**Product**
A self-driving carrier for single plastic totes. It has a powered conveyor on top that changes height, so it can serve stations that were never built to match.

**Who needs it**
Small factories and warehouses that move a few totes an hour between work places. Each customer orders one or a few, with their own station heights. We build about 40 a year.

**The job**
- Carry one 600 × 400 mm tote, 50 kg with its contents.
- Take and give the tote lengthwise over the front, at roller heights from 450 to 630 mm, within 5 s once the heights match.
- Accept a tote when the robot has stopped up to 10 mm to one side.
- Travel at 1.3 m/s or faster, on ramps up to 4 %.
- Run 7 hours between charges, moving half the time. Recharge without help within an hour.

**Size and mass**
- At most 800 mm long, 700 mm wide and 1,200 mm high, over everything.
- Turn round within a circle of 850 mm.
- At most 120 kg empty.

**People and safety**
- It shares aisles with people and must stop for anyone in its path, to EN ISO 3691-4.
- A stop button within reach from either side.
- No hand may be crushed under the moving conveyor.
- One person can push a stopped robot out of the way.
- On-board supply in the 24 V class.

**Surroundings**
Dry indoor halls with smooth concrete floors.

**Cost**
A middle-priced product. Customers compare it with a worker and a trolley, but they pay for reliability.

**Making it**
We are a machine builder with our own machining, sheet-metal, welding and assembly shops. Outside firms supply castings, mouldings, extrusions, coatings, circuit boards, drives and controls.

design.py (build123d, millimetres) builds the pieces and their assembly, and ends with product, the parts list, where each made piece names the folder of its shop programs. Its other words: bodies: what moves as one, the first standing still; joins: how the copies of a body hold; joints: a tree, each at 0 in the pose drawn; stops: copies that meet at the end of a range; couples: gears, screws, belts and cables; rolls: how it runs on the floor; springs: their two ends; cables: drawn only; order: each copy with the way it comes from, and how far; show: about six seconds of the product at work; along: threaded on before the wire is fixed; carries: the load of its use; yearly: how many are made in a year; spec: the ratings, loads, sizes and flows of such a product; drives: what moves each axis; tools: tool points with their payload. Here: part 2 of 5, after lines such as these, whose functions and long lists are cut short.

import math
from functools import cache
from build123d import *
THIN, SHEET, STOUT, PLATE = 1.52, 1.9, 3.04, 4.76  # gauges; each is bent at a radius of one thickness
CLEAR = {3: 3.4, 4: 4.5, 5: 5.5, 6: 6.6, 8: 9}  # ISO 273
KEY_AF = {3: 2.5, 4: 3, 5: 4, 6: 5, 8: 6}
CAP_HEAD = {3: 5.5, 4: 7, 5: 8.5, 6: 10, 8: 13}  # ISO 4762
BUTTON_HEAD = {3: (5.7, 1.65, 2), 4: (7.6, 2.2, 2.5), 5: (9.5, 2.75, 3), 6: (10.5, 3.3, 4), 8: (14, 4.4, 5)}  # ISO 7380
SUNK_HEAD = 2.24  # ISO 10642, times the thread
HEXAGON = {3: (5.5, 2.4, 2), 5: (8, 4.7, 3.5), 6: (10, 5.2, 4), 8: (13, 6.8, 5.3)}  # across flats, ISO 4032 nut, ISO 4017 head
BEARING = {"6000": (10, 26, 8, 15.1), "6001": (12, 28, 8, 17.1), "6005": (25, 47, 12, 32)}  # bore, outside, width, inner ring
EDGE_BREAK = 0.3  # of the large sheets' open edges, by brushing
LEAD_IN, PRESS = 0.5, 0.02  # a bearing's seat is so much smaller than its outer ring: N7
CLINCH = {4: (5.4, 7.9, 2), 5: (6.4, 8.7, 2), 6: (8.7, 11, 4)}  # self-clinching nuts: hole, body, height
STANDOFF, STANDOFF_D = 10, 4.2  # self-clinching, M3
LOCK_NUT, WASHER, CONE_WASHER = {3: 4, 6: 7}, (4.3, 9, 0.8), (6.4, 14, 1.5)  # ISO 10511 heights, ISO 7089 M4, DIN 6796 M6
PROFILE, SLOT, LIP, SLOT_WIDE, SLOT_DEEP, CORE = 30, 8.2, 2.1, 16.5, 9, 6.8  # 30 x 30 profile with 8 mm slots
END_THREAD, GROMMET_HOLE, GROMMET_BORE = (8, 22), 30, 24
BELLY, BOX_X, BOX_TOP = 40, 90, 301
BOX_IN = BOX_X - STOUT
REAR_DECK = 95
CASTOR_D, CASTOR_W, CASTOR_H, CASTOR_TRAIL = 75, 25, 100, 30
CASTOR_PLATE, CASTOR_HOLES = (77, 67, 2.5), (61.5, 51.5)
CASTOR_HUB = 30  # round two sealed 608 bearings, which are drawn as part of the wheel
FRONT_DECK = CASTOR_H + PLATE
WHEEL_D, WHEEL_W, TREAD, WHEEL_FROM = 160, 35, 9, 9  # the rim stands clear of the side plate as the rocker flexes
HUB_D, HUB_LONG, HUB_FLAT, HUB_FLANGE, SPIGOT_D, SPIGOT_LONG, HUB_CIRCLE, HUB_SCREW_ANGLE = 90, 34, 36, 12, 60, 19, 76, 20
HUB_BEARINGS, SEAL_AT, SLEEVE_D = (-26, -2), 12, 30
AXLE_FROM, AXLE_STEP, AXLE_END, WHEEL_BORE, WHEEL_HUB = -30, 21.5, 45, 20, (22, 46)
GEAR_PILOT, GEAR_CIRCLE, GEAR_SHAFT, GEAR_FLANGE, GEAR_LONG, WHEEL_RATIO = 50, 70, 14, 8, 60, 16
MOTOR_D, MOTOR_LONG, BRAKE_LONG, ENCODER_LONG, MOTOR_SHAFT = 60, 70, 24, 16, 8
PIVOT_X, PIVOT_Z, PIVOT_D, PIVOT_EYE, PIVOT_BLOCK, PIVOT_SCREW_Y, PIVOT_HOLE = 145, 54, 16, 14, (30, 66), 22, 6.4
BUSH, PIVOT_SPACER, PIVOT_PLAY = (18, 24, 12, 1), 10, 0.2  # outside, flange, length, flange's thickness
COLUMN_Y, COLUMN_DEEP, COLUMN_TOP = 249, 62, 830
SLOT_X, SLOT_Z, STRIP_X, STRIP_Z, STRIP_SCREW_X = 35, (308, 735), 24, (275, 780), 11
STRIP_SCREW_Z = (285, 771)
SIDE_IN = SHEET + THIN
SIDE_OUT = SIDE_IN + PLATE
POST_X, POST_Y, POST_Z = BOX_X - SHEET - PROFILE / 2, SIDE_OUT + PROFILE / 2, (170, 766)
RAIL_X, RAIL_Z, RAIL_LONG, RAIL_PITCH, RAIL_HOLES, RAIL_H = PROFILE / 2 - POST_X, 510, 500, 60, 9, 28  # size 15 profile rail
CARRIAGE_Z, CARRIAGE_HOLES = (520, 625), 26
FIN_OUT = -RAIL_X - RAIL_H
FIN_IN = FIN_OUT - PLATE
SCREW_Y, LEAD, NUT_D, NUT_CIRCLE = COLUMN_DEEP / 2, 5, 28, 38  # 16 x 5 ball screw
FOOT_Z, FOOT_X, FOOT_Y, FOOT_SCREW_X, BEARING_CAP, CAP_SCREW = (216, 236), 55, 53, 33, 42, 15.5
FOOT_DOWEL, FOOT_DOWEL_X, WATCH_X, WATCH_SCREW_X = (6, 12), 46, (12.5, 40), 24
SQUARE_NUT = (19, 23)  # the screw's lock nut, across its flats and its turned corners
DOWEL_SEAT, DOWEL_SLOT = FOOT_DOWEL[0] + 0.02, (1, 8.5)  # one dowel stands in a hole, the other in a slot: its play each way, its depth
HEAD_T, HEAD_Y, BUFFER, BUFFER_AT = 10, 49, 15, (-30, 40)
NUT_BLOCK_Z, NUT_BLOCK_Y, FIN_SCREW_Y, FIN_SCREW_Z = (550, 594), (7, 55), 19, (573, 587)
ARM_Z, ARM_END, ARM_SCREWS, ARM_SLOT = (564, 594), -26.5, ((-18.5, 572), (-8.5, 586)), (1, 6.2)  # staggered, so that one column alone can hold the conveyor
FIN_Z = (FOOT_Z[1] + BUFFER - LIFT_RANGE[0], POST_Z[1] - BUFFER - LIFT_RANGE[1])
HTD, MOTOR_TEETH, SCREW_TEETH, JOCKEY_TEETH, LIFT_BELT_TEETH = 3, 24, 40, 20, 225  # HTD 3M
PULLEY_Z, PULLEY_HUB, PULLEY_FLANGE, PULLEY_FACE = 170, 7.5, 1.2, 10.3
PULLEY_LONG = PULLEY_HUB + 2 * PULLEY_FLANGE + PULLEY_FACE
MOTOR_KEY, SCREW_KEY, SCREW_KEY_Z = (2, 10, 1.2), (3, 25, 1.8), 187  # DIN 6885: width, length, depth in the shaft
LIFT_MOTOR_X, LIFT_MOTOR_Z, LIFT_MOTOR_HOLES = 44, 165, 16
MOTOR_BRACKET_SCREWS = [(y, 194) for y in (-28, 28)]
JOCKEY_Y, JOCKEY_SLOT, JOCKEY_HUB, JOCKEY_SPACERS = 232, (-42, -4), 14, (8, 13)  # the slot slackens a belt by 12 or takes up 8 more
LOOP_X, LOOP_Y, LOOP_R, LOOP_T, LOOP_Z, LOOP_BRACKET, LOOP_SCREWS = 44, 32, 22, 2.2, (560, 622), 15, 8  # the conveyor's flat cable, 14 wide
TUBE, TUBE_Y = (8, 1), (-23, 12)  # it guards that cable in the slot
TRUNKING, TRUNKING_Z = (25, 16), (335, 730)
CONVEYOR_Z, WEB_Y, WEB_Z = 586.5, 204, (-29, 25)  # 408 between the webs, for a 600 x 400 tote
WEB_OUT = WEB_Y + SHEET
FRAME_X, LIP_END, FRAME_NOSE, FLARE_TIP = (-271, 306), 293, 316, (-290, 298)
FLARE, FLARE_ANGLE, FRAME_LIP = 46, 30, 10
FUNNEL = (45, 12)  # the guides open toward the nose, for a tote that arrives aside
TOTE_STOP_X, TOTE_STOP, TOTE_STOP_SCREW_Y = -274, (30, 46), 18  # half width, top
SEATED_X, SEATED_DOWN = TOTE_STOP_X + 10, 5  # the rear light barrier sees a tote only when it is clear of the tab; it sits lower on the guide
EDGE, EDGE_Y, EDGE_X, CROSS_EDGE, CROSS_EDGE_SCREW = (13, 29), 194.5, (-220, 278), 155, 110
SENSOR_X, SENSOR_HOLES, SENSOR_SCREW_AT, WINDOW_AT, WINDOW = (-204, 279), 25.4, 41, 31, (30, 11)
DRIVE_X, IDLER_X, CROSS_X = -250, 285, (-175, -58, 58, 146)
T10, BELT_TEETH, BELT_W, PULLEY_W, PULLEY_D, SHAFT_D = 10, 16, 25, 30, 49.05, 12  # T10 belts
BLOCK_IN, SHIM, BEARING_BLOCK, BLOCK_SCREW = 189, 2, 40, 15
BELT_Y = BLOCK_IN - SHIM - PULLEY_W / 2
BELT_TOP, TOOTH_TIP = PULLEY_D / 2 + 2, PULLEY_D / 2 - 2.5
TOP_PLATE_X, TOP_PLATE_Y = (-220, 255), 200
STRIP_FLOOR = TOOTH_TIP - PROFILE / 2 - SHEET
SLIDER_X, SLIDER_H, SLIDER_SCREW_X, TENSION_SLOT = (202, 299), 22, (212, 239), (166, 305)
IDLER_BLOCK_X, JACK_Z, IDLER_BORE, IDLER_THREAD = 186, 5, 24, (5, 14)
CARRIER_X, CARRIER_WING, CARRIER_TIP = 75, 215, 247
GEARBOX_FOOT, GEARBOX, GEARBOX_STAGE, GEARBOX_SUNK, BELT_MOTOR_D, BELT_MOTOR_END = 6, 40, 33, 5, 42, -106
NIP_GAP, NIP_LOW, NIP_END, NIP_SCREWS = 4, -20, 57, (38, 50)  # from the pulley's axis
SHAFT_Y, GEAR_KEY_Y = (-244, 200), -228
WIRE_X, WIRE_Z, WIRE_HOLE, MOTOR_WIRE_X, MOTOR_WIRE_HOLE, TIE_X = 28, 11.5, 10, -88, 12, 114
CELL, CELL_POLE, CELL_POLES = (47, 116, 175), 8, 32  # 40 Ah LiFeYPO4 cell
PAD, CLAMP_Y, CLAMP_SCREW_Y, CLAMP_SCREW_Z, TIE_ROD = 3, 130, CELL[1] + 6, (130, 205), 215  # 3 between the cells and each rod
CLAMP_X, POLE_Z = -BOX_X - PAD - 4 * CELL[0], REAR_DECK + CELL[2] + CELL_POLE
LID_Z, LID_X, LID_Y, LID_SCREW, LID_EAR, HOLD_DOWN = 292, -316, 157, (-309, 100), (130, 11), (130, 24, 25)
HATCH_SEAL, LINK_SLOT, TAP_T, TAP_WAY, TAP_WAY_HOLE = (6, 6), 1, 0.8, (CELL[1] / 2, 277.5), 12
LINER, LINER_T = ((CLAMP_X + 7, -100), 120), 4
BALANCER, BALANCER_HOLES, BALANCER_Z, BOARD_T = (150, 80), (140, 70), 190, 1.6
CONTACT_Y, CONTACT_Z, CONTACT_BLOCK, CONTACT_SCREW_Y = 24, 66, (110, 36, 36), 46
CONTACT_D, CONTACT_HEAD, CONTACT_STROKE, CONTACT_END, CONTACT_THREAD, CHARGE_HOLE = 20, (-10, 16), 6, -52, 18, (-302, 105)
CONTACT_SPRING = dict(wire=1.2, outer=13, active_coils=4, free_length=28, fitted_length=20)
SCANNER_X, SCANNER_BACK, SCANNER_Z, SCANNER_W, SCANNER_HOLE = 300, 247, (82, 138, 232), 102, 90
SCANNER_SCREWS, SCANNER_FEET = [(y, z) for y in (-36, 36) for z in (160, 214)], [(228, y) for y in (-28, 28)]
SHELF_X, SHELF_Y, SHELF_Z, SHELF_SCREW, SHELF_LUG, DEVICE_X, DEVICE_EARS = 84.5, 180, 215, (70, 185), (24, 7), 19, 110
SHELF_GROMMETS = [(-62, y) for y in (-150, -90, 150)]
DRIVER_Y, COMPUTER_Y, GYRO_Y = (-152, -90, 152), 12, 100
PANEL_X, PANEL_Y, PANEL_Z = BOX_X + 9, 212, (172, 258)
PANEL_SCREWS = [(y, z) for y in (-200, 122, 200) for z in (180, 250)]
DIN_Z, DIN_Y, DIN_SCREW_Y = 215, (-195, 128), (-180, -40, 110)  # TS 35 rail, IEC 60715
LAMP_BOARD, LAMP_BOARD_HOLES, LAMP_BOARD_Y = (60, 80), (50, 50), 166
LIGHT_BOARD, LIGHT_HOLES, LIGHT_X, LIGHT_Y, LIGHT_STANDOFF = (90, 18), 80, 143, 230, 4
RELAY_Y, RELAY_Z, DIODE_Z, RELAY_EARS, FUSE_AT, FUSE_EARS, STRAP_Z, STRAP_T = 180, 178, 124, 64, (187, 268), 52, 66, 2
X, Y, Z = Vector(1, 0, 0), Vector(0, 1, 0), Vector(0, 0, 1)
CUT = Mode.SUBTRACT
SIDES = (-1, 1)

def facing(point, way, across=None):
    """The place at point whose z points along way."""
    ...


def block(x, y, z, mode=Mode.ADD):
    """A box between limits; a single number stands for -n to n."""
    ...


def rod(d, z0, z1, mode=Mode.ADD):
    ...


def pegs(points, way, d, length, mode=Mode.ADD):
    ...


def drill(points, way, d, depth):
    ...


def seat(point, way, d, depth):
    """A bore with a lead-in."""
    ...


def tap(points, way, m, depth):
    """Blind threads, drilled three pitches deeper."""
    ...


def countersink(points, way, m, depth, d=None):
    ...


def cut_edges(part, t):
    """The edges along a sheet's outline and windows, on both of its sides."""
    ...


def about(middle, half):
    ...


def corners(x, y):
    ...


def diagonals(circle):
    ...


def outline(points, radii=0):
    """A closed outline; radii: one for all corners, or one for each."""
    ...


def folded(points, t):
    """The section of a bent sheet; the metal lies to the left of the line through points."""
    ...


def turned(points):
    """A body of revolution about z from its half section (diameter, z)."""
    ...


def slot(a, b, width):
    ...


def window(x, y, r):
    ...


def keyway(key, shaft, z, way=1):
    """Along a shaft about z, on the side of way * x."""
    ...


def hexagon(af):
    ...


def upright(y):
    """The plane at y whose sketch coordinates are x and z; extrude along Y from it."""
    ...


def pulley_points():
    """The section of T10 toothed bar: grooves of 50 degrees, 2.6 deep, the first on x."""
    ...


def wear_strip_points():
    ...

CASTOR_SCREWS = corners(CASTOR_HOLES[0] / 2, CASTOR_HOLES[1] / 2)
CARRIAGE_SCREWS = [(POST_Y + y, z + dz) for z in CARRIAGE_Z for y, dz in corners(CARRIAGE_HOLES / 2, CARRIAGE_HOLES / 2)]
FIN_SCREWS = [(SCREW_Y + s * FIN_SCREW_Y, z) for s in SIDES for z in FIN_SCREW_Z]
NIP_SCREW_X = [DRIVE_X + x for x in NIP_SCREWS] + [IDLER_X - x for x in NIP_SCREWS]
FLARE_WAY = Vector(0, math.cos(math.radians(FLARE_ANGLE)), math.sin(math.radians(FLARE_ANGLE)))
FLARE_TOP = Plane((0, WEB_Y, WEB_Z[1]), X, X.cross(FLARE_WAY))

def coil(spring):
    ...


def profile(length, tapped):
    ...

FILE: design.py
@cache
def make_foot_block():
    """The origin lies on the screw's axis, in the top face. The dowel in the hole places it, the one in the slot levels it."""
    high, back, (play, deep) = FOOT_Z[1] - FOOT_Z[0], SIDE_OUT - SCREW_Y, DOWEL_SLOT
    with BuildPart() as foot:
        extrude(outline([(-FOOT_X, back), (FOOT_X, back), (FOOT_X, FOOT_Y - SCREW_Y), (-FOOT_X, FOOT_Y - SCREW_Y)], [1, 1, 5, 5]), -high)
        seat((0, 0, 0), -Z, BEARING["6001"][1] - PRESS, 2 * BEARING["6001"][2])
        rod(24, 0, -high, CUT)
        tap(corners(CAP_SCREW, CAP_SCREW), -Z, 4, 9)
        tap([(BUFFER_AT[0], BUFFER_AT[1] - SCREW_Y)], -Z, 4, 12)
        tap([(s * FOOT_SCREW_X, back, -high / 2) for s in SIDES], Y, 8, 18)
        with Locations(facing((FOOT_DOWEL_X, back, -high / 2), Y)):
            add(turned([(0, 0), (DOWEL_SEAT, 0), (DOWEL_SEAT, FOOT_DOWEL[1]), (0, FOOT_DOWEL[1] + 0.3 * DOWEL_SEAT)]), mode=CUT)
        extrude(upright(back) * slot(*[(x, -high / 2) for x in about(-FOOT_DOWEL_X, play)], DOWEL_SEAT), deep, Y, mode=CUT)
        tap([(WATCH_SCREW_X, 0, -high)], Z, 3, 8)
    return foot.part


@cache
def make_bearing_cap():
    with BuildPart() as cap:
        extrude(window(BEARING_CAP / 2, BEARING_CAP / 2, 4), STOUT)
        rod(23, 0, STOUT, CUT)
        drill(corners(CAP_SCREW, CAP_SCREW), Z, CLEAR[4], STOUT)
    return cap.part


@cache
def make_head_plate():
    with BuildPart() as head:
        extrude(window(BOX_X - SHEET - 0.5, (SIDE_IN - SCREW_Y, HEAD_Y - SCREW_Y), 4), HEAD_T)
        seat((0, 0, 0), Z, BEARING["6000"][1] + 0.02, HEAD_T)  # H7: it slips down over the bearing, which floats
        drill([(s * POST_X, POST_Y - SCREW_Y) for s in SIDES], Z, CLEAR[8], HEAD_T)
        drill([(BUFFER_AT[0], BUFFER_AT[1] - SCREW_Y)], Z, 4, HEAD_T)
        tap([(s * STRIP_SCREW_X, SIDE_IN - SCREW_Y, STRIP_SCREW_Z[1] - POST_Z[1]) for s in SIDES], Y, 3, 8)
    return head.part


@cache
def make_nut_block():
    high = NUT_BLOCK_Z[1] - NUT_BLOCK_Z[0]
    with BuildPart() as body:
        extrude(window(FIN_IN, tuple(y - SCREW_Y for y in NUT_BLOCK_Y), 1), high)
        seat((0, 0, 0), Z, NUT_D + 0.02, high)
        tap(diagonals(NUT_CIRCLE), Z, 5, 12)
        for s in SIDES:
            tap([(s * FIN_IN, y - SCREW_Y, z - NUT_BLOCK_Z[0]) for y, z in FIN_SCREWS], X * -s, 5, 11)
    return body.part


def fin(points, radii, holes, d):
    """A plate in the column's y and z, with the arm that reaches through the slot; z from the arm's lower edge."""
    with BuildPart() as plate:
        extrude(Plane.YZ * outline([(y, z - ARM_Z[0]) for y, z in [(ARM_END, ARM_Z[0]), *points, (ARM_END, ARM_Z[1])]], [3, *radii, 3]), PLATE)
        for y, z in ARM_SCREWS:  # slots take up the scatter of the welded chassis' width
            extrude(Plane.YZ * slot((y - ARM_SLOT[0], z - ARM_Z[0]), (y + ARM_SLOT[0], z - ARM_Z[0]), ARM_SLOT[1]), PLATE, mode=CUT)
        drill([(0, y, z - ARM_Z[0]) for y, z in FIN_SCREWS], X, CLEAR[5], PLATE)
        drill([(0, y, z - ARM_Z[0]) for y, z in holes], X, d, PLATE)
    return plate.part


@cache
def make_long_fin():
    inner, outer, low, high = 4.5, NUT_BLOCK_Y[1] + 2, CARRIAGE_Z[0] - 22, CARRIAGE_Z[1] + 22
    tail = (BUFFER_AT[1] - 9, BUFFER_AT[1] + 9)
    return fin([(inner, ARM_Z[0]), (inner, low), (tail[0], FIN_Z[0]), (tail[1], FIN_Z[0]), (outer, low), (outer, high), (tail[1], FIN_Z[1]), (tail[0], FIN_Z[1]), (inner, high), (inner, ARM_Z[1])],
               [3, 5, 2, 2, 5, 5, 2, 2, 5, 3], CARRIAGE_SCREWS, CLEAR[4])


@cache
def make_short_fin():
    """Its upstand takes the bracket of the conveyor's cable; its screws are sunk, to pass the limit switches."""
    screw_y = 2 * LOOP_Y - POST_Y
    outer, inner, top = NUT_BLOCK_Y[1] + 2, screw_y - 7, LOOP_Z[1] + LOOP_BRACKET
    blank = fin([(outer, ARM_Z[0]), (outer, top), (inner, top), (inner, ARM_Z[1])], [3, 3, 3, 3], [(screw_y, LOOP_Z[1] + s * LOOP_SCREWS) for s in SIDES], 4)
    with BuildPart() as plate:
        add(blank)
        countersink([(PLATE, y, z - ARM_Z[0]) for y, z in FIN_SCREWS], -X, 5, PLATE)
    return plate.part


@cache
def make_cable_bracket():
    """z = 0 lies on the post or the fin, y runs from its screws to the cable's leg; two ties hold the flat cable in the notches."""
    leg, middle = LOOP_Y + LOOP_R - LOOP_T / 2 - POST_Y, -RAIL_X - LOOP_X
    with BuildPart() as bracket:
        extrude(Plane.YZ * folded([(-6, 0), (leg, 0), (leg, middle + 7)], SHEET), LOOP_BRACKET, both=True)
        drill([(s * LOOP_SCREWS, 0) for s in SIDES], Z, CLEAR[4], SHEET)
        for s in SIDES:
            block(about(s * LOOP_SCREWS, 2), (leg - SHEET, leg), (middle + 5, middle + 7), CUT)
        drill([(s * LOOP_SCREWS, leg, middle - 5) for s in SIDES], -Y, 3.5, SHEET)
    return bracket.part


@cache
def make_cable_tube():
    with BuildPart() as tube:
        rod(TUBE[0], *TUBE_Y)
        rod(TUBE[0] - 2 * TUBE[1], *TUBE_Y, CUT)
    return tube.part


@cache
def make_lift_motor_bracket():
    """The origin lies on the motor's face."""
    wall = BOX_IN - LIFT_MOTOR_X
    with BuildPart() as bracket:
        extrude(upright(0) * folded([(-30, 0), (wall, 0), (wall, 38)], STOUT), 40, both=True)
        rod(22.2, 0, STOUT, CUT)
        drill(MOTOR_FACE_HOLES, Z, CLEAR[4], STOUT)
        drill([(wall, y, z - LIFT_MOTOR_Z) for y, z in MOTOR_BRACKET_SCREWS], -X, CLEAR[5], STOUT)
    return bracket.part


# ================================================================ conveyor
def side_frame(motor, brushed):
    """The left frame: web, lower lip and flared tote guide."""
    tip = Vector(0, WEB_Y, WEB_Z[1]) + FLARE_WAY * FLARE
    bend = 2 * SHEET * math.tan(math.radians(45 - FLARE_ANGLE / 2))
    low, high, throat = WEB_Z[0] + 2 * SHEET * math.tan(math.pi / 8), WEB_Z[1] - bend, FRAME_X[1] - FUNNEL[0]
    with BuildPart() as frame:
        section = folded([(tip.Y, tip.Z), (WEB_Y, WEB_Z[1]), (WEB_Y, WEB_Z[0]), (WEB_Y + FRAME_LIP, WEB_Z[0] - FRAME_LIP)], SHEET)
        extrude(Plane.YZ.offset(FRAME_X[0]) * section, FRAME_X[1] - FRAME_X[0])
        block((LIP_END, FRAME_NOSE), 2 * WEB_Y, (2 * WEB_Z[0], high), CUT)
        block((throat, FRAME_NOSE), 2 * WEB_Y, (high, 2 * tip.Z), CUT)
        extrude(FLARE_TOP * outline([(throat, bend), (FRAME_X[1], bend + FUNNEL[1] / FLARE_WAY.Y), (FRAME_X[1], FLARE / 2), (FLARE_TIP[1], FLARE), (throat, FLARE)], [0, 2, 0, 3, 0]), -SHEET)
        with BuildPart() as nose:
            with BuildSketch(upright(WEB_Y)):
                with BuildLine():
                    ThreePointArc((LIP_END, low), (FRAME_NOSE, -2), (FRAME_X[1], high))
                    Polyline((FRAME_X[1], high), (LIP_END, high), (LIP_END, low))
                make_face()
            extrude(amount=SHEET, dir=Y)
            if brushed:
                chamfer(nose.edges().filter_by(GeomType.CIRCLE), EDGE_BREAK)
        extrude(FLARE_TOP * outline([(FRAME_X[0], 9), (FRAME_X[0], FLARE), (FLARE_TIP[0] + 18, FLARE), (FLARE_TIP[0], FLARE - 12), (FLARE_TIP[0], 4)], [0, 0, 0, 3, 3]), -SHEET)
        for x, down in ((SENSOR_X[0], 0) if motor else (SEATED_X, SEATED_DOWN), (SENSOR_X[1], 0)):
            extrude(FLARE_TOP * Pos(x, WINDOW_AT - down) * window(WINDOW[0] / 2, WINDOW[1] / 2, 2), -SHEET, mode=CUT)
            drill([FLARE_TOP.from_local_coords((x + a * SENSOR_HOLES / 2, SENSOR_SCREW_AT - down)) for a in SIDES], -FLARE_TOP.z_dir, CLEAR[3], SHEET)
        r = SLIDER_H / 2 + 0.2
        extrude(upright(WEB_Y) * outline([(TENSION_SLOT[0], -r), (TENSION_SLOT[1], -r), (TENSION_SLOT[1], r), (TENSION_SLOT[0], r)], [1, r - 0.2, r - 0.2, 1]), SHEET, Y, mode=CUT)
        drill([(x, WEB_Y, 0) for x in CROSS_X], Y, CLEAR[8], SHEET)
        drill([(DRIVE_X + x, WEB_Y, z) for x, z in corners(BLOCK_SCREW, BLOCK_SCREW)], Y, CLEAR[4], SHEET)
        drill([(-WIRE_X, WEB_Y, WIRE_Z)], Y, WIRE_HOLE, SHEET)
        if motor:
            drill([(WIRE_X, WEB_Y, WIRE_Z)], Y, WIRE_HOLE, SHEET)
            drill([(DRIVE_X, WEB_Y, 0)], Y, SHAFT_D + 6, SHEET)
            drill([(MOTOR_WIRE_X, WEB_Y, 0)], Y, MOTOR_WIRE_HOLE, SHEET)
        if brushed:  # the bends' front ends are brushed too, but drawn square
            chamfer([e for e in cut_edges(frame.part, SHEET) if round(e.center().X, 1) not in (throat, LIP_END)], EDGE_BREAK)
    return frame.part


@cache
def make_left_frame(brushed=True):
    return side_frame(False, brushed)


@cache
def make_right_frame(brushed=True):
    with BuildPart() as frame:
        add(mirror(side_frame(True, brushed), Plane.XZ, mode=Mode.PRIVATE))
    return frame.part


@cache
def make_cross_member():
    return profile(2 * WEB_Y, [0, 2 * WEB_Y])


@cache
def make_top_plate(brushed=True):
    with BuildPart() as plate:
        extrude(window(TOP_PLATE_X, TOP_PLATE_Y, 3), SHEET)
        drill([(x, s * BELT_Y) for x in (*CROSS_X, *NIP_SCREW_X) for s in SIDES], Z, CLEAR[4], SHEET)
        drill([(CROSS_X[0], s * TOTE_STOP_SCREW_Y) for s in SIDES], Z, CLEAR[6], SHEET)
        if brushed:
            chamfer(cut_edges(plate.part, SHEET), EDGE_BREAK)
    return plate.part


@cache
def make_tote_stop():
    """z from the top plate."""
    (half, top), back = TOTE_STOP, TOTE_STOP_X - STOUT
    with BuildPart() as stop:
        extrude(upright(0) * folded([(back, top - PROFILE / 2 - SHEET), (back, 0), (CROSS_X[0] + PROFILE / 2, 0)], STOUT), half, both=True)
        fillet(stop.edges().filter_by(Axis.X).group_by(Axis.Z)[-1], 5)
        drill([(CROSS_X[0], s * TOTE_STOP_SCREW_Y) for s in SIDES], Z, CLEAR[6], STOUT)
    return stop.part


@cache
def make_wear_strip():
    with BuildPart() as strip:
        extrude(Plane.YZ.offset(TOP_PLATE_X[0]) * outline(wear_strip_points()), TOP_PLATE_X[1] - TOP_PLATE_X[0])
        countersink([(x, 0, STRIP_FLOOR) for x in (*CROSS_X, *NIP_SCREW_X)], -Z, 4, STRIP_FLOOR)
    return strip.part


@cache
def make_nip_guard():
    """It fills the belt's loop beside a pulley, so that no finger is drawn in; x from the pulley's axis, y up."""
    with BuildPart() as guard:
        with BuildSketch() as plan:
            add(window((0, NIP_END), (NIP_LOW, PROFILE / 2), 0))
            Circle(PULLEY_D / 2 + NIP_GAP, mode=CUT)
            fillet(plan.vertices(), 1)
        extrude(amount=BELT_W / 2, both=True)
        tap([(x, PROFILE / 2, 0) for x in NIP_SCREWS], -Y, 4, 11)
    return guard.part


@cache
def make_carrier():
    """y from the web's outer face, z from the underside; the tongue lies between the fins."""
    wing, tip, high = CARRIER_WING - WEB_OUT, CARRIER_TIP - WEB_OUT, ARM_Z[1] - ARM_Z[0]
    half = [(CARRIER_X, 0), (CARRIER_X, wing), (FIN_IN, wing), (FIN_IN, tip)]
    with BuildPart() as carrier:
        extrude(outline(half + [(-x, y) for x, y in half[::-1]], [1, 1, 7, 2, 2, 7, 1, 1]), high)
        extrude(window(WIRE_X + 14, (-20, 2.5), 7), high, mode=CUT)  # clears the cable grommets
        drill([(x, 0, CONVEYOR_Z - ARM_Z[0]) for x in CROSS_X[1:3]], Y, CLEAR[8], wing)
        for s in SIDES:
            tap([(s * FIN_IN, COLUMN_Y + y - WEB_OUT, z - ARM_Z[0]) for y, z in ARM_SCREWS], X * -s, 6, 14)
    return carrier.part


@cache
def make_bearing_block():
    """z runs outward from its inner face."""
    long = WEB_Y - BLOCK_IN
    with BuildPart() as body:
        extrude(window(BEARING_BLOCK / 2, BEARING_BLOCK / 2, 3), long)
        seat((0, 0, 0), Z, BEARING["6001"][1] - PRESS, BEARING["6001"][2])
        rod(23, 0, long, CUT)
        drill(corners(BLOCK_SCREW, BLOCK_SCREW), Z, 4, long)
    return body.part


SHAFT_KEY, HUB_KEYWAY = (4, 20, 2.5), SHAFT_D / 2 + 1.8  # DIN 6885: width, length, depth in the shaft
SHAFT_KEY_Y = (-BELT_Y, BELT_Y, GEAR_KEY_Y)


@cache
def make_drive_shaft():
    w, long, deep = SHAFT_KEY
    with BuildPart() as shaft:
        pegs([(0, SHAFT_Y[0], 0)], Y, SHAFT_D, SHAFT_Y[1] - SHAFT_Y[0])
        chamfer(shaft.edges().filter_by(GeomType.CIRCLE), LEAD_IN)
        for y in SHAFT_KEY_Y:
            extrude(Plane.XY.offset(SHAFT_D / 2 - deep) * slot((0, y - (long - w) / 2), (0, y + (long - w) / 2), w), deep, mode=CUT)
    return shaft.part


@cache
def make_idler_axle():
    with BuildPart() as axle:
        rod(SHAFT_D, -WEB_Y, WEB_Y)
        chamfer(axle.edges().filter_by(GeomType.CIRCLE), LEAD_IN)
        for s in SIDES:
            tap([(0, 0, s * WEB_Y)], Z * -s, *IDLER_THREAD)
    return axle.part


@cache
def make_drive_pulley():
    with BuildPart() as pulley:
        extrude(outline(pulley_points()), PULLEY_W / 2, both=True)
        for s in SIDES:
            seat((0, 0, s * PULLEY_W / 2), Z * -s, SHAFT_D + 0.02, PULLEY_W / 2)
        block((0, HUB_KEYWAY), SHAFT_KEY[0] / 2, PULLEY_W, CUT)
        drill([(0, 0, 0)], X, 4, PULLEY_D)
    return pulley.part


@cache
def make_idler_pulley():
    _, outside, wide, _ = BEARING["6001"]
    with BuildPart() as pulley:
        extrude(outline(pulley_points()), PULLEY_W / 2, both=True)
        rod(IDLER_BORE, -PULLEY_W, PULLEY_W, CUT)
        for s in SIDES:
            seat((0, 0, s * PULLEY_W / 2), Z * -s, outside - PRESS, wide)
    return pulley.part


@cache
def make_slider():
    """It holds the idler axle's end; x from the axle."""
    r = SLIDER_H / 2
    x0, x1 = (x - IDLER_X for x in SLIDER_X)
    with BuildPart() as slider:
        extrude(outline([(x0, -r), (x1, -r), (x1, r), (x0, r)], [1, r - 0.2, r - 0.2, 1]), PLATE)
        countersink([(x - IDLER_X, 0, PLATE) for x in (*SLIDER_SCREW_X, IDLER_X)], -Z, 5, PLATE)
    return slider.part


@cache
def make_guide_plate():
    x0, x1 = (x - IDLER_X for x in TENSION_SLOT)
    with BuildPart() as plate:
        extrude(outline([(x0 - 4, -19), (x1 + 5, -19), (x1 + 5, 19), (x0 - 4, 19)], [2, 18, 18, 2]), SHEET)
        extrude(slot((x0 + 4, 0), (SLIDER_SCREW_X[1] - IDLER_X + 8, 0), 6), SHEET, mode=CUT)
        extrude(slot((-10, 0), (6, 0), SHAFT_D + 0.4), SHEET, mode=CUT)
    return plate.part


IDLER_BLOCK_T = WEB_Y - SHEET - BLOCK_IN


@cache
def make_idler_block():
    x0, x1 = IDLER_BLOCK_X - IDLER_X, SLIDER_X[1] - IDLER_X
    with BuildPart() as bar:
        extrude(window((x0, x1), PROFILE / 2, 1), IDLER_BLOCK_T)  # the top plate's front end lies on it
        seat((0, 0, 0), Z, SHAFT_D + 0.02, IDLER_BLOCK_T)
        drill([(x - IDLER_X, 0) for x in SLIDER_SCREW_X], Z, 5, IDLER_BLOCK_T)
        tap([(x0, JACK_Z, IDLER_BLOCK_T / 2)], X, 5, 18)
    return bar.part


# ================================================================ battery and electrics
@cache
def make_battery_pad():
    with BuildPart() as pad:
        extrude(window(CELL[1] - 2, CELL[2] / 2 - 4, 4), PAD)
    return pad.part


@cache
def make_battery_clamp():
    """x = 0 is the face that bears on the cells; z from the floor."""
    with BuildPart() as clamp:
        extrude(upright(0) * folded([(0, REAR_DECK), (0, LID_Z), (LID_X - CLAMP_X, LID_Z)], STOUT), CLAMP_Y, both=True)
        drill([(0, s * CLAMP_SCREW_Y, z) for s in SIDES for z in CLAMP_SCREW_Z], -X, CLEAR[6], STOUT)
        drill([(0, y, BALANCER_Z + z) for y, z in corners(BALANCER_HOLES[0] / 2, BALANCER_HOLES[1] / 2)], -X, STANDOFF_D, STOUT)
        drill([(LID_SCREW[0] - CLAMP_X, s * LID_SCREW[1], LID_Z) for s in SIDES], -Z, CLINCH[4][0], STOUT)
        drill([(0, s * TAP_WAY[0], TAP_WAY[1]) for s in SIDES], -X, TAP_WAY_HOLE, STOUT)
    return clamp.part


@cache
def make_battery_lid():
    """z from its underside; two ears hook into the bulkhead."""
    with BuildPart() as lid:
        extrude(window((LID_X, -BOX_X - 1), LID_Y, 3), SHEET)
        for s in SIDES:
            extrude(window((-BOX_X - 5, 2 - BOX_IN), about(s * LID_EAR[0], LID_EAR[1]), 2), SHEET)
        drill([(LID_SCREW[0], s * LID_SCREW[1]) for s in SIDES], Z, CLEAR[4], SHEET)
    return lid.part


@cache
def make_lid_liner():
    """It keeps the steel lid off the poles."""
    with BuildPart() as liner:
        extrude(window(*LINER, 4), LINER_T)
    return liner.part


@cache
def make_hold_down():
    """The lid squeezes it from 25 to 18."""
    with BuildPart() as pad:
        extrude(window(HOLD_DOWN[0] / 2, HOLD_DOWN[1] / 2, 3), HOLD_DOWN[2])
    return pad.part


def link(span):
    """Its slots take up the scatter of the cells' cases."""
    with BuildPart() as bar:
        extrude(slot((-span / 2, 0), (span / 2, 0), 20), SHEET)
        for s in SIDES:
            extrude(slot((s * span / 2 - LINK_SLOT, 0), (s * span / 2 + LINK_SLOT, 0), CLEAR[6]), SHEET, mode=CUT)
    return bar.part


@cache
def make_cell_link():
    return link(CELL[0])


@cache
def make_row_link():
    return link(CELL[1] - 2 * CELL_POLES)


@cache
def make_contact_block():
    """z runs outward; z = 0 lies on the skirt."""
    pins = [(s * CONTACT_Y, 0) for s in SIDES]
    with BuildPart() as body:
        extrude(window(CONTACT_BLOCK[0] / 2, CONTACT_BLOCK[1] / 2, 4), -CONTACT_BLOCK[2])
        drill(pins, -Z, CONTACT_D + 0.3, CONTACT_STROKE - CONTACT_HEAD[0])
        drill(pins, -Z, 14, CONTACT_SPRING["fitted_length"] - CONTACT_HEAD[0])
        drill(pins, -Z, 8.3, CONTACT_BLOCK[2])
        tap([(s * CONTACT_SCREW_Y, 0) for s in SIDES], -Z, 5, 15)
    return body.part


def contact_pin_section():
    return [(6.4, CONTACT_END), (8, CONTACT_END + 0.8), (8, CONTACT_HEAD[0]), (CONTACT_D, CONTACT_HEAD[0]), (CONTACT_D, CONTACT_HEAD[1] - 2), (CONTACT_D - 4, CONTACT_HEAD[1])]


@cache
def make_contact_pin():
    with BuildPart() as pin:
        add(turned([(0, CONTACT_END), *contact_pin_section(), (0, CONTACT_HEAD[1])]))
    return pin.part


@cache
def make_contact_spring():
    return coil(CONTACT_SPRING)


@cache
def make_earthing_strap():
    """Conductive rubber that brushes the floor; z = 0 at its screw."""
    with BuildPart() as strap:
        extrude(Plane.YZ * window(12, (-STRAP_Z, 12), 3), STRAP_T)
        drill([(0, 0, 0)], X, CLEAR[5], STRAP_T)
    return strap.part


@cache
def make_scanner_bracket():
    """x = 0 is the scanner's back, z = 0 the front plate."""
    with BuildPart() as bracket:
        extrude(upright(0) * folded([(-30, 0), (0, 0), (0, 122)], STOUT), 46, both=True)
        drill([(0, y, z - FRONT_DECK) for y, z in SCANNER_SCREWS], -X, CLEAR[5], STOUT)
        drill([(x - SCANNER_BACK, y) for x, y in SCANNER_FEET], Z, CLEAR[5], STOUT)
    return bracket.part


SHELF_UNITS = (*DRIVER_Y, COMPUTER_Y, GYRO_Y)


@cache
def make_shelf():
    with BuildPart() as shelf:
        extrude(upright(0) * folded([(-SHELF_X, 24), (-SHELF_X, 0), (SHELF_X, 0), (SHELF_X, 24)], SHEET), SHELF_Y, both=True)
        for x, y in corners(*SHELF_SCREW):  # ears
            extrude(Pos(x, y - math.copysign(SHELF_LUG[1], y)) * window(8, 2 * SHELF_LUG[1], 3), SHEET)
        drill(corners(*SHELF_SCREW), Z, CLEAR[5], SHEET)
        drill([(DEVICE_X + a * DEVICE_EARS / 2, y) for y in SHELF_UNITS for a in SIDES], Z, CLINCH[4][0], SHEET)
        drill(SHELF_GROMMETS, Z, GROMMET_HOLE, SHEET)
    return shelf.part


@cache
def make_electrical_plate():
    with BuildPart() as plate:
        extrude(Plane.YZ * window(PANEL_Y, tuple(z - DIN_Z for z in PANEL_Z), 4), SHEET)
        drill([(0, y, z - DIN_Z) for y, z in PANEL_SCREWS], X, CLEAR[4], SHEET)
        drill([(0, y, 0) for y in DIN_SCREW_Y], X, CLINCH[4][0], SHEET)
        drill([(0, LAMP_BOARD_Y + y, z) for y, z in corners(LAMP_BOARD_HOLES[0] / 2, LAMP_BOARD_HOLES[1] / 2)], X, STANDOFF_D, SHEET)
    return plate.part


def board(size, holes):
    with BuildPart() as card:
        extrude(window(size[0] / 2, size[1] / 2, 2), BOARD_T)
        drill(holes, Z, 3.2, BOARD_T)
    return card.part


BALANCER_SCREWS = corners(BALANCER_HOLES[0] / 2, BALANCER_HOLES[1] / 2)
LAMP_BOARD_SCREWS = corners(LAMP_BOARD_HOLES[0] / 2, LAMP_BOARD_HOLES[1] / 2)
LIGHT_BOARD_SCREWS = [(s * LIGHT_HOLES / 2, 0) for s in SIDES]


@cache
def make_balancer_board():
    return board(BALANCER, BALANCER_SCREWS)


@cache
def make_lamp_board():
    return board(LAMP_BOARD, LAMP_BOARD_SCREWS)


@cache
def make_floor_light():
    return board(LIGHT_BOARD, LIGHT_BOARD_SCREWS)


# ================================================================ standard parts
def shank(m, top, length):
    end = min(0.12 * m, 0.6)
    return [(m, top), (m, end - length), (m - 2 * end, -length), (0, -length)]


@cache
def make_screw(name):
    """A screw by its name, such as ISO4762 M4x12."""
    standard, size = name.split()
    m, length = (int(n) for n in size[1:].split("x"))
    with BuildPart() as screw:
        if standard == "ISO4762":
            add(turned([(0, m), (0.9 * CAP_HEAD[m], m), (CAP_HEAD[m], 0.9 * m), (CAP_HEAD[m], 0), *shank(m, 0, length)]))
            extrude(Pos(0, 0, m) * hexagon(KEY_AF[m]), -0.55 * m, mode=CUT)
        elif standard == "ISO7380":
            d, high, key = BUTTON_HEAD[m]
            add(turned([(0, high), (1.25 * key, high), (0.72 * d, 0.72 * high), (0.91 * d, 0.4 * high), (d, 0.15 * high), (d, 0), *shank(m, 0, length)]))
            extrude(Pos(0, 0, high) * hexagon(key), -0.6 * high, mode=CUT)
        elif standard == "ISO10642":
            add(turned([(0, 0), (SUNK_HEAD * m, 0), *shank(m, (1 - SUNK_HEAD) * m / 2, length)]))
            extrude(hexagon(BUTTON_HEAD[m][2]), -0.44 * m, mode=CUT)
        elif standard == "ISO4017":
            add(turned([(0, 0), *shank(m, 0, length)]))
            extrude(hexagon(HEXAGON[m][0]), HEXAGON[m][2])
        else:
            add(turned([(0, 0), *shank(m, 0, length)]))
            if standard == "ISO4026":
                extrude(hexagon(m / 2), -0.39 * length, mode=CUT)
    return screw.part


@cache
def make_nut(m, high=None, locking=False):
    af, plain, _ = HEXAGON[m]
    with BuildPart() as nut:
        extrude(hexagon(af), high or plain)
        if locking:
            add(turned([(0, plain), (0.94 * af, plain), (0.8 * af, LOCK_NUT[m]), (0, LOCK_NUT[m])]))
        rod(m, 0, 2 * m, CUT)
    return nut.part


@cache
def make_ring(bore, outside, high):
    with BuildPart() as ring:
        rod(outside, 0, high)
        rod(bore, 0, high, CUT)
    return ring.part


@cache
def make_clinch_nut(m):
    hole, body, high = CLINCH[m]
    with BuildPart() as nut:
        rod(body, 0, high)
        rod(hole, -0.9, 0)
        rod(m, -1, high, CUT)
    return nut.part


@cache
def make_hammer_nut(m):
    """z = 0 lies under the slot's lips; x runs along the slot."""
    with BuildPart() as nut:
        extrude(Plane.YZ * outline([(-8, 0), (-8, -2.4), (-6.2, -4.2), (6.2, -4.2), (8, -2.4), (8, 0), (3.9, 0), (3.9, 1.6), (-3.9, 1.6), (-3.9, 0)]), 3.9, both=True)
        rod(m, -5, 2, CUT)
    return nut.part


@cache
def make_ball_slot_nut(m):
    """Its sprung ball presses on the slot's floor, so it stays where it is put."""
    with BuildPart() as nut:
        half = [(4.4, -5.6), (6.5, -3.5), (6.5, 0), (3.9, 0), (3.9, 1.6)]
        extrude(Plane.YZ.offset(-6) * outline(half + [(-y, z) for y, z in half[::-1]]), 16)
        with Locations((7, 0, LIP - SLOT_DEEP + 1.75)):
            Sphere(1.75)
        rod(m, -6, 2, CUT)
    return nut.part


@cache
def make_dowel(d, length):
    with BuildPart() as dowel:
        rod(d, 0, length)
        chamfer(dowel.edges().filter_by(GeomType.CIRCLE), 0.1 * d)
    return dowel.part


@cache
def make_clip(groove, outside, thick):
    with BuildPart() as clip:
        add(make_ring(groove, outside, thick))
        extrude(outline([(0, 0), (outside, -0.55 * outside), (outside, 0.55 * outside)]), thick, mode=CUT)
    return clip.part


@cache
def make_key(width, length):
    with BuildPart() as key:
        extrude(slot(((width - length) / 2, 0), ((length - width) / 2, 0), width), width)
    return key.part


@cache
def make_inner_ring(size):
    bore, _, wide, ring = BEARING[size]
    return make_ring(bore, ring, wide)


@cache
def make_outer_ring(size):
    """With its balls and sunk seals."""
    _, outside, wide, ring = BEARING[size]
    lip = outside - 0.45 * (outside - ring)
    with BuildPart() as race:
        add(turned([(outside, 0), (outside, wide), (lip, wide), (lip, wide - 0.3), (ring + 0.2, wide - 0.3), (ring + 0.2, 0.3), (lip, 0.3), (lip, 0)]))
    return race.part


@cache
def make_shaft_seal():
    with BuildPart() as seal:
        add(turned([(47, 0), (47, 7), (32, 7), (SLEEVE_D, 3), (SLEEVE_D, 2), (34, 2), (35, 5), (43, 5), (43, 0)]))
    return seal.part


@cache
def make_bush():
    outside, flange, long, thick = BUSH
    with BuildPart() as bush:
        add(turned([(PIVOT_D, thick), (flange, thick), (flange, 0), (outside, 0), (outside, thick - long + 0.8), (outside - 1, thick - long), (PIVOT_D, thick - long)]))
    return bush.part


@cache
def make_grommet(hole, bore, t):
    with BuildPart() as grommet:
        add(turned([(bore, -2), (hole + 1, -2), (hole + 2.6, -1), (hole + 2.6, 0), (hole, 0), (hole, t), (hole + 3.6, t), (hole + 4, t + 1), (hole + 3, t + 2), (bore, t + 2)]))
    return grommet.part

@cache
def make_buffer():
    with BuildPart() as buffer:
        add(turned([(0, BUFFER), (BUFFER - 2, BUFFER), (BUFFER, BUFFER - 1), (BUFFER, 0), *shank(4, 0, 10)]))
    return buffer.part


@cache
def make_collar():
    with BuildPart() as collar:
        add(make_ring(SHAFT_D, 22, 12))
        drill([(0, 0, 6)], X, 6, 11)
    return collar.part


@cache
def make_lug(m):
    """A tube lug for 16 mm2; the cable leaves along x."""
    with BuildPart() as lug:
        extrude(slot((0, 0), (11, 0), m + 7), SHEET)
        pegs([(13, 0, 4.5)], X, 9, 15)
        rod(CLEAR[m], 0, SHEET, CUT)
    return lug.part


@cache
def make_tap_fuse():
    """A ring terminal with a fuse in its sleeve; the lead leaves along x."""
    with BuildPart() as tap_fuse:
        extrude(slot((0, 0), (6, 0), 11), TAP_T)
        pegs([(9, 0, 2.5)], X, 5, 19)
        rod(6.4, 0, TAP_T, CUT)
    return tap_fuse.part


@cache
def make_trunking():
    """Its back lies on y = 0."""
    wide, high = TRUNKING
    with BuildPart() as duct:
        extrude(outline([(-wide / 2, 0), (wide / 2, 0), (wide / 2, high), (-wide / 2, high)], [0, 0, 2, 2]), TRUNKING_Z[1] - TRUNKING_Z[0])
        extrude(window(wide / 2 - 1, (1, high - 1), 1), TRUNKING_Z[1] - TRUNKING_Z[0], mode=CUT)
    return duct.part


@cache
def make_tie_mount():
    with BuildPart() as mount:
        extrude(window(6.5, 6.5, 1), 1.5)
        block(4, 3, (1.5, 4))
        block(1.6, 3, (1.5, 2.8), CUT)
    return mount.part


# ================================================================ wheels and castors
def wheel_rim():
    return WHEEL_D - 2 * TREAD, WHEEL_FROM, WHEEL_FROM + WHEEL_W


@cache
def make_wheel_centre():
    rim, z0, z1 = wheel_rim()
    with BuildPart() as centre:
        add(turned([(WHEEL_BORE + 1, WHEEL_HUB[0]), (42, WHEEL_HUB[0]), (46, z1 - 14), (rim - 18, z1 - 14), (rim - 12, z0), (rim, z0), (rim, z1), (rim - 13, z1), (rim - 17, z1 - 7), (46, z1 - 7),
                    (42, WHEEL_HUB[1]), (WHEEL_BORE, WHEEL_HUB[1]), (WHEEL_BORE, WHEEL_HUB[0] + 0.5)]))
        block(3, (0, WHEEL_BORE / 2 + 2.8), WHEEL_HUB, CUT)
    return centre.part


@cache
def make_tread():
    rim, z0, z1 = wheel_rim()
    with BuildPart() as tread:
        revolve(Plane.XZ * outline([(rim / 2, z0), (WHEEL_D / 2, z0), (WHEEL_D / 2, z1), (rim / 2, z1)], [0, 3, 3, 0]), Axis.Z)
    return tread.part


CASTOR_AXLE = Vector(-CASTOR_TRAIL, 0, CASTOR_D / 2 - CASTOR_H)


@cache
def make_castor_plate():
    with BuildPart() as plate:
        extrude(window(CASTOR_PLATE[0] / 2, CASTOR_PLATE[1] / 2, 6), -CASTOR_PLATE[2])
        drill(CASTOR_SCREWS, -Z, CLEAR[6], CASTOR_PLATE[2])
        add(turned([(0, -1), (46, -1), (46, -6.8), (10, -6.8), (10, -14.2), (15, -14.2), (10, -16.5), (0, -16.5)]))  # upper race and king pin
    return plate.part


@cache
def make_castor_fork():
    crown, half, t = -11.5, 16, 2.5
    with BuildPart() as fork:
        extrude(Plane.YZ * folded([(half + t, -CASTOR_H), (half + t, crown), (-half - t, crown), (-half - t, -CASTOR_H)], t), CASTOR_D, both=True)
        side = [(23, crown), (-23, crown), (CASTOR_AXLE.X - 11, CASTOR_AXLE.Z - 9), (CASTOR_AXLE.X + 5, CASTOR_AXLE.Z - 12), (23, crown - 9)]
        extrude(upright(0) * outline(side, [0, 0, 8, 8, 0]), CASTOR_D, both=True, mode=Mode.INTERSECT)
        rod(46, crown, -7)  # lower race
        rod(10.2, -15, 0, CUT)
        pegs([CASTOR_AXLE - Y * half], Y, 8, 2 * half)
        for s in SIDES:
            pegs([CASTOR_AXLE + Y * s * (half + t)], Y * s, 12, 1.5)  # the axle's riveted ends
    return fork.part


@cache
def make_castor_wheel():
    w = CASTOR_W / 2
    with BuildPart() as wheel:
        half = [(4.1, 15.8), (6, 15.8), (6, w), (CASTOR_HUB / 2, w), (CASTOR_HUB / 2, 5), (25, 5), (26, w), (CASTOR_D / 2, w)]
        revolve(Plane.XZ * outline(half + [(r, -z) for r, z in half[::-1]], [0] * 7 + [4, 4] + [0] * 7), Axis.Z)
    return wheel.part


# ================================================================ motors: z = 0 is the mounting face, the shaft points to +z
MOTOR_FACE_HOLES = corners(LIFT_MOTOR_HOLES, LIFT_MOTOR_HOLES + 2)
BRAKE_END, ENCODER_END = -MOTOR_LONG - BRAKE_LONG, -MOTOR_LONG - BRAKE_LONG - ENCODER_LONG
MOTOR_BEARING_Z = (-8, 1 - MOTOR_LONG)


@cache
def make_motor_housing():
    with BuildPart() as housing:
        add(turned([(9, 2), (22, 2), (22, 0), (MOTOR_D - 2, 0), (MOTOR_D, -1), (MOTOR_D, -MOTOR_LONG), (9, -MOTOR_LONG), (9, 1 - MOTOR_LONG), (22, 1 - MOTOR_LONG), (22, 8 - MOTOR_LONG),
                    (54, 8 - MOTOR_LONG), (54, -10), (22, -10), (22, -1), (9, -1)]))
        drill(MOTOR_FACE_HOLES, -Z, 4, 9)
        block(11, (28, 35), (-62, -38))  # terminal box with the M17 socket for phases and brake
        pegs([(0, 35, -50)], Y, 17, 9)
    return housing.part


@cache
def make_stator():
    with BuildPart() as stator:
        add(turned([(31, -20), (34, -20), (35, -13), (49, -13), (50, -20), (54, -20), (54, -52), (50, -52), (49, -59), (35, -59), (34, -52), (31, -52)]))
    return stator.part


@cache
def make_rotor(geared):
    with BuildPart() as rotor:
        rod(MOTOR_SHAFT, ENCODER_END + 4, 16 if geared else PULLEY_Z + 2 * PULLEY_LONG - LIFT_MOTOR_Z)
        rod(30, -51, -21)  # magnets
        rod(42, -MOTOR_LONG - 5.2, -MOTOR_LONG - 0.2)  # brake disc
        rod(34, BRAKE_END - 7, BRAKE_END - 6)  # code disc
        if geared:
            rod(14, 5, 16)  # sun wheel
        else:
            for k in (0.5, 1.5):
                keyway(MOTOR_KEY, MOTOR_SHAFT, PULLEY_Z + k * PULLEY_LONG - LIFT_MOTOR_Z)
    return rotor.part


@cache
def make_brake():
    with BuildPart() as brake:
        add(turned([(44, -MOTOR_LONG), (56, -MOTOR_LONG), (56, BRAKE_END), (12, BRAKE_END), (12, -MOTOR_LONG - 5.4), (44, -MOTOR_LONG - 5.4)]))
        add(turned([(26, -MOTOR_LONG - 9), (44, -MOTOR_LONG - 9), (44, BRAKE_END + 3), (26, BRAKE_END + 3)]), mode=CUT)
    return brake.part


@cache
def make_encoder():
    with BuildPart() as encoder:
        add(turned([(46, BRAKE_END), (50, BRAKE_END), (50, ENCODER_END + 2), (46, ENCODER_END), (0, ENCODER_END), (0, ENCODER_END + 2), (46, ENCODER_END + 2)]))
        block(6, (12, 24), (BRAKE_END - 11, BRAKE_END - 7.5))  # read head
        pegs([(0, 23.5, BRAKE_END - 8)], Y, 12, 14.5)  # M12 socket
    return encoder.part


GEAR_END = -HUB_LONG - GEAR_LONG


@cache
def make_wheel_gearbox():
    """In the drive unit's frame."""
    with BuildPart() as case:
        add(turned([(17.2, 3 - HUB_LONG), (GEAR_PILOT, 3 - HUB_LONG), (GEAR_PILOT, -HUB_LONG), (MOTOR_D, -HUB_LONG), (MOTOR_D, GEAR_END), (22, GEAR_END), (22, GEAR_END + 3), (50, GEAR_END + 3),
                    (50, -HUB_LONG - 16), (17.2, -HUB_LONG - 16)]))
        extrude(Pos(0, 0, -HUB_LONG) * (window(31, 31, 5) - window(15, 15, 0)), -GEAR_FLANGE)
        drill([(x, y, -HUB_LONG) for x, y in diagonals(GEAR_CIRCLE)], -Z, CLEAR[5], GEAR_FLANGE)
    return case.part


@cache
def make_wheel_gearbox_output():
    with BuildPart() as output:
        rod(GEAR_SHAFT, 3 - HUB_LONG, AXLE_FROM + 24)
        block(2.5, (0, GEAR_SHAFT / 2 + 2), (AXLE_FROM + 1, AXLE_FROM + 19))  # its key
        rod(17, -HUB_LONG - 17, 3 - HUB_LONG)
        for top, low in ((-HUB_LONG - 16.2, GEAR_END + 22), (GEAR_END + 22, GEAR_END + 3.2)):  # two stages: carrier and planets
            rod(46, top - 5, top)
            with PolarLocations(16, 3):
                rod(17.4, low, top - 5)
    return output.part


@cache
def make_belt_gearbox():
    """z runs outward from the web, x toward the motor."""
    high, middle, half = GEARBOX_FOOT + GEARBOX, GEARBOX_FOOT + GEARBOX / 2, GEARBOX / 2
    with BuildPart() as case:
        for inset, top in ((0, high - 1), (1.5, high)):  # housing and cover
            with BuildSketch():
                with BuildLine():
                    rim = half - inset
                    ThreePointArc((4 - rim, -rim), (-rim, 0), (4 - rim, rim))
                    Polyline((4 - rim, rim), (half, rim), (half, -rim), (4 - rim, -rim))
                make_face()
            extrude(amount=top)
        with Locations(facing((half, 0, middle), X)):  # adapter, planetary stage and motor flange, with their seams
            d = BELT_MOTOR_D - 1
            add(turned([(0, 0), (d - 2, 0), (d - 2, 7), (d, 7), (d, 26), (d - 1, 26), (d - 1, 26.5), (d, 26.5), (d, GEARBOX_STAGE), (0, GEARBOX_STAGE)]))
        rod(20.2, 0, high - 3, CUT)
        drill([(BLOCK_SCREW, s * BLOCK_SCREW) for s in SIDES], Z, CLEAR[4], high)
        drill([(BLOCK_SCREW, s * BLOCK_SCREW, high) for s in SIDES], -Z, 7.6, GEARBOX_SUNK)
        drill([(-BLOCK_SCREW, s * BLOCK_SCREW) for s in SIDES], Z, 12, 3)  # clears the bearing block's screws
        drill([(1.5 - BLOCK_SCREW, s * BLOCK_SCREW, high) for s in SIDES], -Z, 2.5, 0.8)  # the cover's screws
    return case.part


@cache
def make_belt_motor():
    start, middle = GEARBOX / 2 + GEARBOX_STAGE, GEARBOX_FOOT + GEARBOX / 2
    long = BELT_MOTOR_END - DRIVE_X - start
    with BuildPart() as motor:
        with Locations(facing((start, 0, middle), X)):
            add(turned([(0, 0), (BELT_MOTOR_D, 0), (BELT_MOTOR_D, long - 24), (BELT_MOTOR_D - 1, long - 24), (BELT_MOTOR_D - 1, long - 6), (BELT_MOTOR_D - 5, long - 4), (11, long - 4), (11, long), (0, long)]))
    return motor.part


@cache
def make_belt_gearbox_output():
    with BuildPart() as hollow:
        add(make_ring(SHAFT_D, 20, GEARBOX_FOOT + GEARBOX - 3.2))
        block(SHAFT_KEY[0] / 2, (0, -HUB_KEYWAY), (0, GEARBOX_FOOT + GEARBOX), CUT)
    return hollow.part


# ================================================================ lift parts
@cache
def make_ball_screw():
    """z = 0 is the shoulder on the fixed bearings."""
    long, journal, end = POST_Z[1] - FOOT_Z[1], -32, PULLEY_Z - FOOT_Z[1]
    with BuildPart() as screw:
        add(turned([(0, end), (9, end), (10, end + 0.5), (10, journal), (12, journal), (12, 0), (16, 0), (16, long - 1), (14, long), (10, long), (10, long + 8), (9.6, long + 8), (9.6, long + 9.1),
                    (10, long + 9.1), (10, long + 10.5), (9, long + 11), (0, long + 11)]))
        keyway(SCREW_KEY, 10, SCREW_KEY_Z - FOOT_Z[1], -1)
    return screw.part


@cache
def make_ball_nut():
    with BuildPart() as nut:
        rod(48, -10, 0)
        block(20, 24, (-10, 0), Mode.INTERSECT)
        add(turned([(0, 0), (NUT_D, 0), (NUT_D, 39.2), (NUT_D - 1.6, 40), (0, 40)]))
        rod(16.4, -10, 40, CUT)
        drill(diagonals(NUT_CIRCLE) + [(0, s * NUT_CIRCLE / 2) for s in SIDES], -Z, CLEAR[5], 10)
    return nut.part


@cache
def make_lock_nut():
    """Square, as in a BK12 screw support; the screw sensor sees its turned corners, and not its flats."""
    flats, across = SQUARE_NUT
    with BuildPart() as nut:
        add(make_ring(12, 17, 5))
        with BuildSketch(Plane.XY.offset(5)):
            Rectangle(flats, flats, rotation=45)
            Circle(across / 2, mode=Mode.INTERSECT)
        extrude(amount=7)
        rod(12, 0, 12, CUT)
    return nut.part


def rail_section(play):
    half = [(7.5 + play, -play), (7.5 + play, 6.8), (5.5 + play, 8.7), (5.5 + play, 10.2), (7.5 + play, 12), (7.5 + play, 14.2 + play), (6.7, 15 + play)]
    return Plane.YZ * outline(half + [(-y, z) for y, z in half[::-1]])


@cache
def make_rail():
    with BuildPart() as rail:
        extrude(rail_section(0), RAIL_LONG / 2, both=True)
        with Locations((0, 0, 15)), GridLocations(RAIL_PITCH, 1, RAIL_HOLES, 1):
            CounterBoreHole(CLEAR[4] / 2, 3.75, 5.3)
    return rail.part


@cache
def make_carriage():
    with BuildPart() as carriage:
        block(19.7, 17, (4.3, RAIL_H))
        block(30.7, 16.5, (4.3, RAIL_H - 1))  # end caps and wipers
        extrude(rail_section(0.05), 31, both=True, mode=CUT)
        drill([(x, y, RAIL_H) for x, y in corners(CARRIAGE_HOLES / 2, CARRIAGE_HOLES / 2)], -Z, 4, 5)
    return carriage.part


def flanged_rim(teeth, z):
    """HTD 3M, from z upward, with a groove on x."""
    r = teeth * HTD / math.tau - 0.38
    with BuildPart() as rim:
        with BuildSketch(Plane.XY.offset(z)):
            Circle(r)
            with PolarLocations(r, teeth):
                Rectangle(2.56, 1.95, mode=CUT)
        extrude(amount=PULLEY_LONG - PULLEY_HUB)
        for low in (z, z + PULLEY_FLANGE + PULLEY_FACE):
            rod(round(2 * r + 4), low, low + PULLEY_FLANGE)
    return rim.part


@cache
def make_timing_pulley(teeth, bore, hub, m, key):
    """The hub's end lies on z = 0, the set screw on x and the keyway opposite."""
    wide, _, deep = key
    with BuildPart() as pulley:
        add(flanged_rim(teeth, PULLEY_HUB))
        rod(hub, 0, PULLEY_HUB)
        rod(bore, 0, PULLEY_LONG, CUT)
        block((deep - wide - bore / 2 - 0.2, 0), wide / 2, (0, PULLEY_LONG), CUT)
        drill([(0, 0, PULLEY_HUB / 2)], X, m, hub)
    return pulley.part


@cache
def make_jockey_pulley():
    with BuildPart() as pulley:
        add(flanged_rim(JOCKEY_TEETH, -PULLEY_FLANGE - PULLEY_FACE / 2))
        rod(9.2, -JOCKEY_HUB, JOCKEY_HUB, CUT)
    return pulley.part


def belt_course(pulleys, pitch):
    """pulleys: (centre, teeth), clockwise. For each its pitch radius, the angle at which the belt meets it, the angle of wrap, and the straight that follows."""
    circles = [(Vector(centre), teeth * pitch / math.tau) for centre, teeth in pulleys]
    spans = [(b - a, r1 - r2) for (a, r1), (b, r2) in zip(circles, circles[1:] + circles[:1])]
    leaves = [math.atan2(span.Y, span.X) + math.acos(step / span.length) for span, step in spans]
    return [(centre, r, meets, (meets - leave) % math.tau, math.sqrt(span.length**2 - step**2))
            for (centre, r), meets, leave, (span, step) in zip(circles, leaves[-1:] + leaves, leaves, spans)]


def belt_length(course):
    return sum(r * wrap + straight for _, r, _, wrap, straight in course)


def tooth_angles(course):
    """Degrees at which each pulley has a groove when the first has one on x; the belt's teeth count from there."""
    angles, s = [], -course[0][1] * course[0][2]
    for _, r, meets, wrap, straight in course:
        angles.append(math.degrees(meets + s / r) % 360)
        s += r * wrap + straight
    return angles


def toothed_belt(course, pitch, width, back, land, tooth, first=0):
    """tooth: half its outline, along the belt and below the land; first: the angle of a groove in the first pulley."""
    def point(s, h):
        s %= belt_length(course)
        for centre, r, meets, wrap, straight in course:
            if s <= r * wrap + straight + 1e-9:
                angle = meets - min(s / r, wrap)
                out = Vector(math.cos(angle), math.sin(angle))
                return centre + out * (r + h) + out.cross(Z) * max(s - r * wrap, 0) - Z * width / 2
            s -= r * wrap + straight

    start, flanks = course[0][1] * (course[0][2] - math.radians(first)), [(-u, depth) for u, depth in tooth[::-1]] + tooth
    inside = [point(start + k * pitch + u, -land - depth) for k in range(round(belt_length(course) / pitch)) for u, depth in flanks]
    with BuildPart() as belt:
        with BuildLine() as smooth:
            for k, (_, r, _, wrap, straight) in enumerate(course):
                s = belt_length(course[:k])
                ThreePointArc(*[point(s + u * r * wrap, back) for u in (0, 0.5, 1)])
                Line(point(s + r * wrap, back), point(s + r * wrap + straight, back))
        extrude(Face(smooth.wire(), [Wire.make_polygon(inside)]), width, Z)
    return belt.part


def lift_course():
    """The left belt, with its jockey pulley pushed back until the belt is tight."""
    tight, slack = JOCKEY_SLOT
    for _ in range(40):
        x = (tight + slack) / 2
        course = belt_course([((LIFT_MOTOR_X, 0), MOTOR_TEETH), ((x, JOCKEY_Y), JOCKEY_TEETH), ((0, COLUMN_Y + SCREW_Y), SCREW_TEETH)], HTD)
        tight, slack = (x, slack) if belt_length(course) > LIFT_BELT_TEETH * HTD else (tight, x)
    return course


@cache
def make_lift_belt():
    return toothed_belt(lift_course(), HTD, 9, 0.8, 0.35, [(0.55, 1.15), (0.9, 0)])


@cache
def make_conveyor_belt():
    r, course = BELT_TEETH * T10 / math.tau, belt_course([((0, 0), BELT_TEETH), ((IDLER_X - DRIVE_X, 0), BELT_TEETH)], T10)
    return toothed_belt(course, T10, BELT_W, BELT_TOP - r, r - PULLEY_D / 2, [(1.75, 2.5), (2.65, 0)], 90)


@cache
def make_screw_sensor():
    """Inductive; it hangs under the foot block and counts the corners of the lock nut."""
    with BuildPart() as sensor:
        extrude(window(WATCH_X, 5, 1), -8)
        drill([(WATCH_SCREW_X, 0)], -Z, CLEAR[3], 8)
        drill([(WATCH_SCREW_X, 0, -5)], -Z, 6, 3)
    return sensor.part


@cache
def make_safety_edge(x, screws):
    """A hollow rubber profile on a flat foot; z = 0 is its back."""
    wide, high = EDGE
    with BuildPart() as edge:
        extrude(Plane.YZ.offset(x[0]) * outline([(-wide / 2, 0), (-wide / 2, -high), (wide / 2, -high), (wide / 2, 0)], [0, 6, 6, 0]), x[1] - x[0])
        extrude(Plane.YZ.offset(x[0] + 3) * window(wide / 2 - 2, (2 - high, -2), 4), x[1] - x[0] - 6, mode=CUT)
        drill([(at, 0) for at in screws], -Z, CLEAR[4], 2)
        drill([(at, 0, -2) for at in screws], -Z, 8.4, high)
    return edge.part


@cache
def make_limit_switch():
    """Inductive; z runs from the post toward the fin, x down."""
    with BuildPart() as switch:
        extrude(window((-10, 26), 6, 2), -RAIL_X - FIN_OUT - 2)
        drill([(18, 0, 0)], Z, CLEAR[4], 30)
        drill([(18, 0, 6)], Z, 8, 30)
        pegs([(0, -6, 13)], -Y, 8, 5)  # M8 plug
    return switch.part


@cache
def make_light_barrier():
    """z = 0 lies against the guide, y runs up it to the screws."""
    with BuildPart() as sensor:
        extrude(window(17, (-16, 4), 2), -11)
        drill([(s * SENSOR_HOLES / 2, 0) for s in SIDES], -Z, 3, 8)
        drill([(0, WINDOW_AT - SENSOR_SCREW_AT)], -Z, 8, 0.5)  # lens
        pegs([(-9, 4, -5.5)], Y, 5, 1.5)  # signal lamp
        pegs([(17, -6, -5.5)], X, 7, 3)
    return sensor.part


# ================================================================ fittings on the panels: z = 0 is the panel's face
def panel_body(section):
    with BuildPart() as body:
        add(turned([*section, (22, 0), (22, -14), (0, -14)]))
        block(7.5, 7.5, (-30, -14))  # contact block
    return body.part


@cache
def make_stop_button():
    return panel_body([(0, 11), (21, 11), (22, 7), (31, 0)])
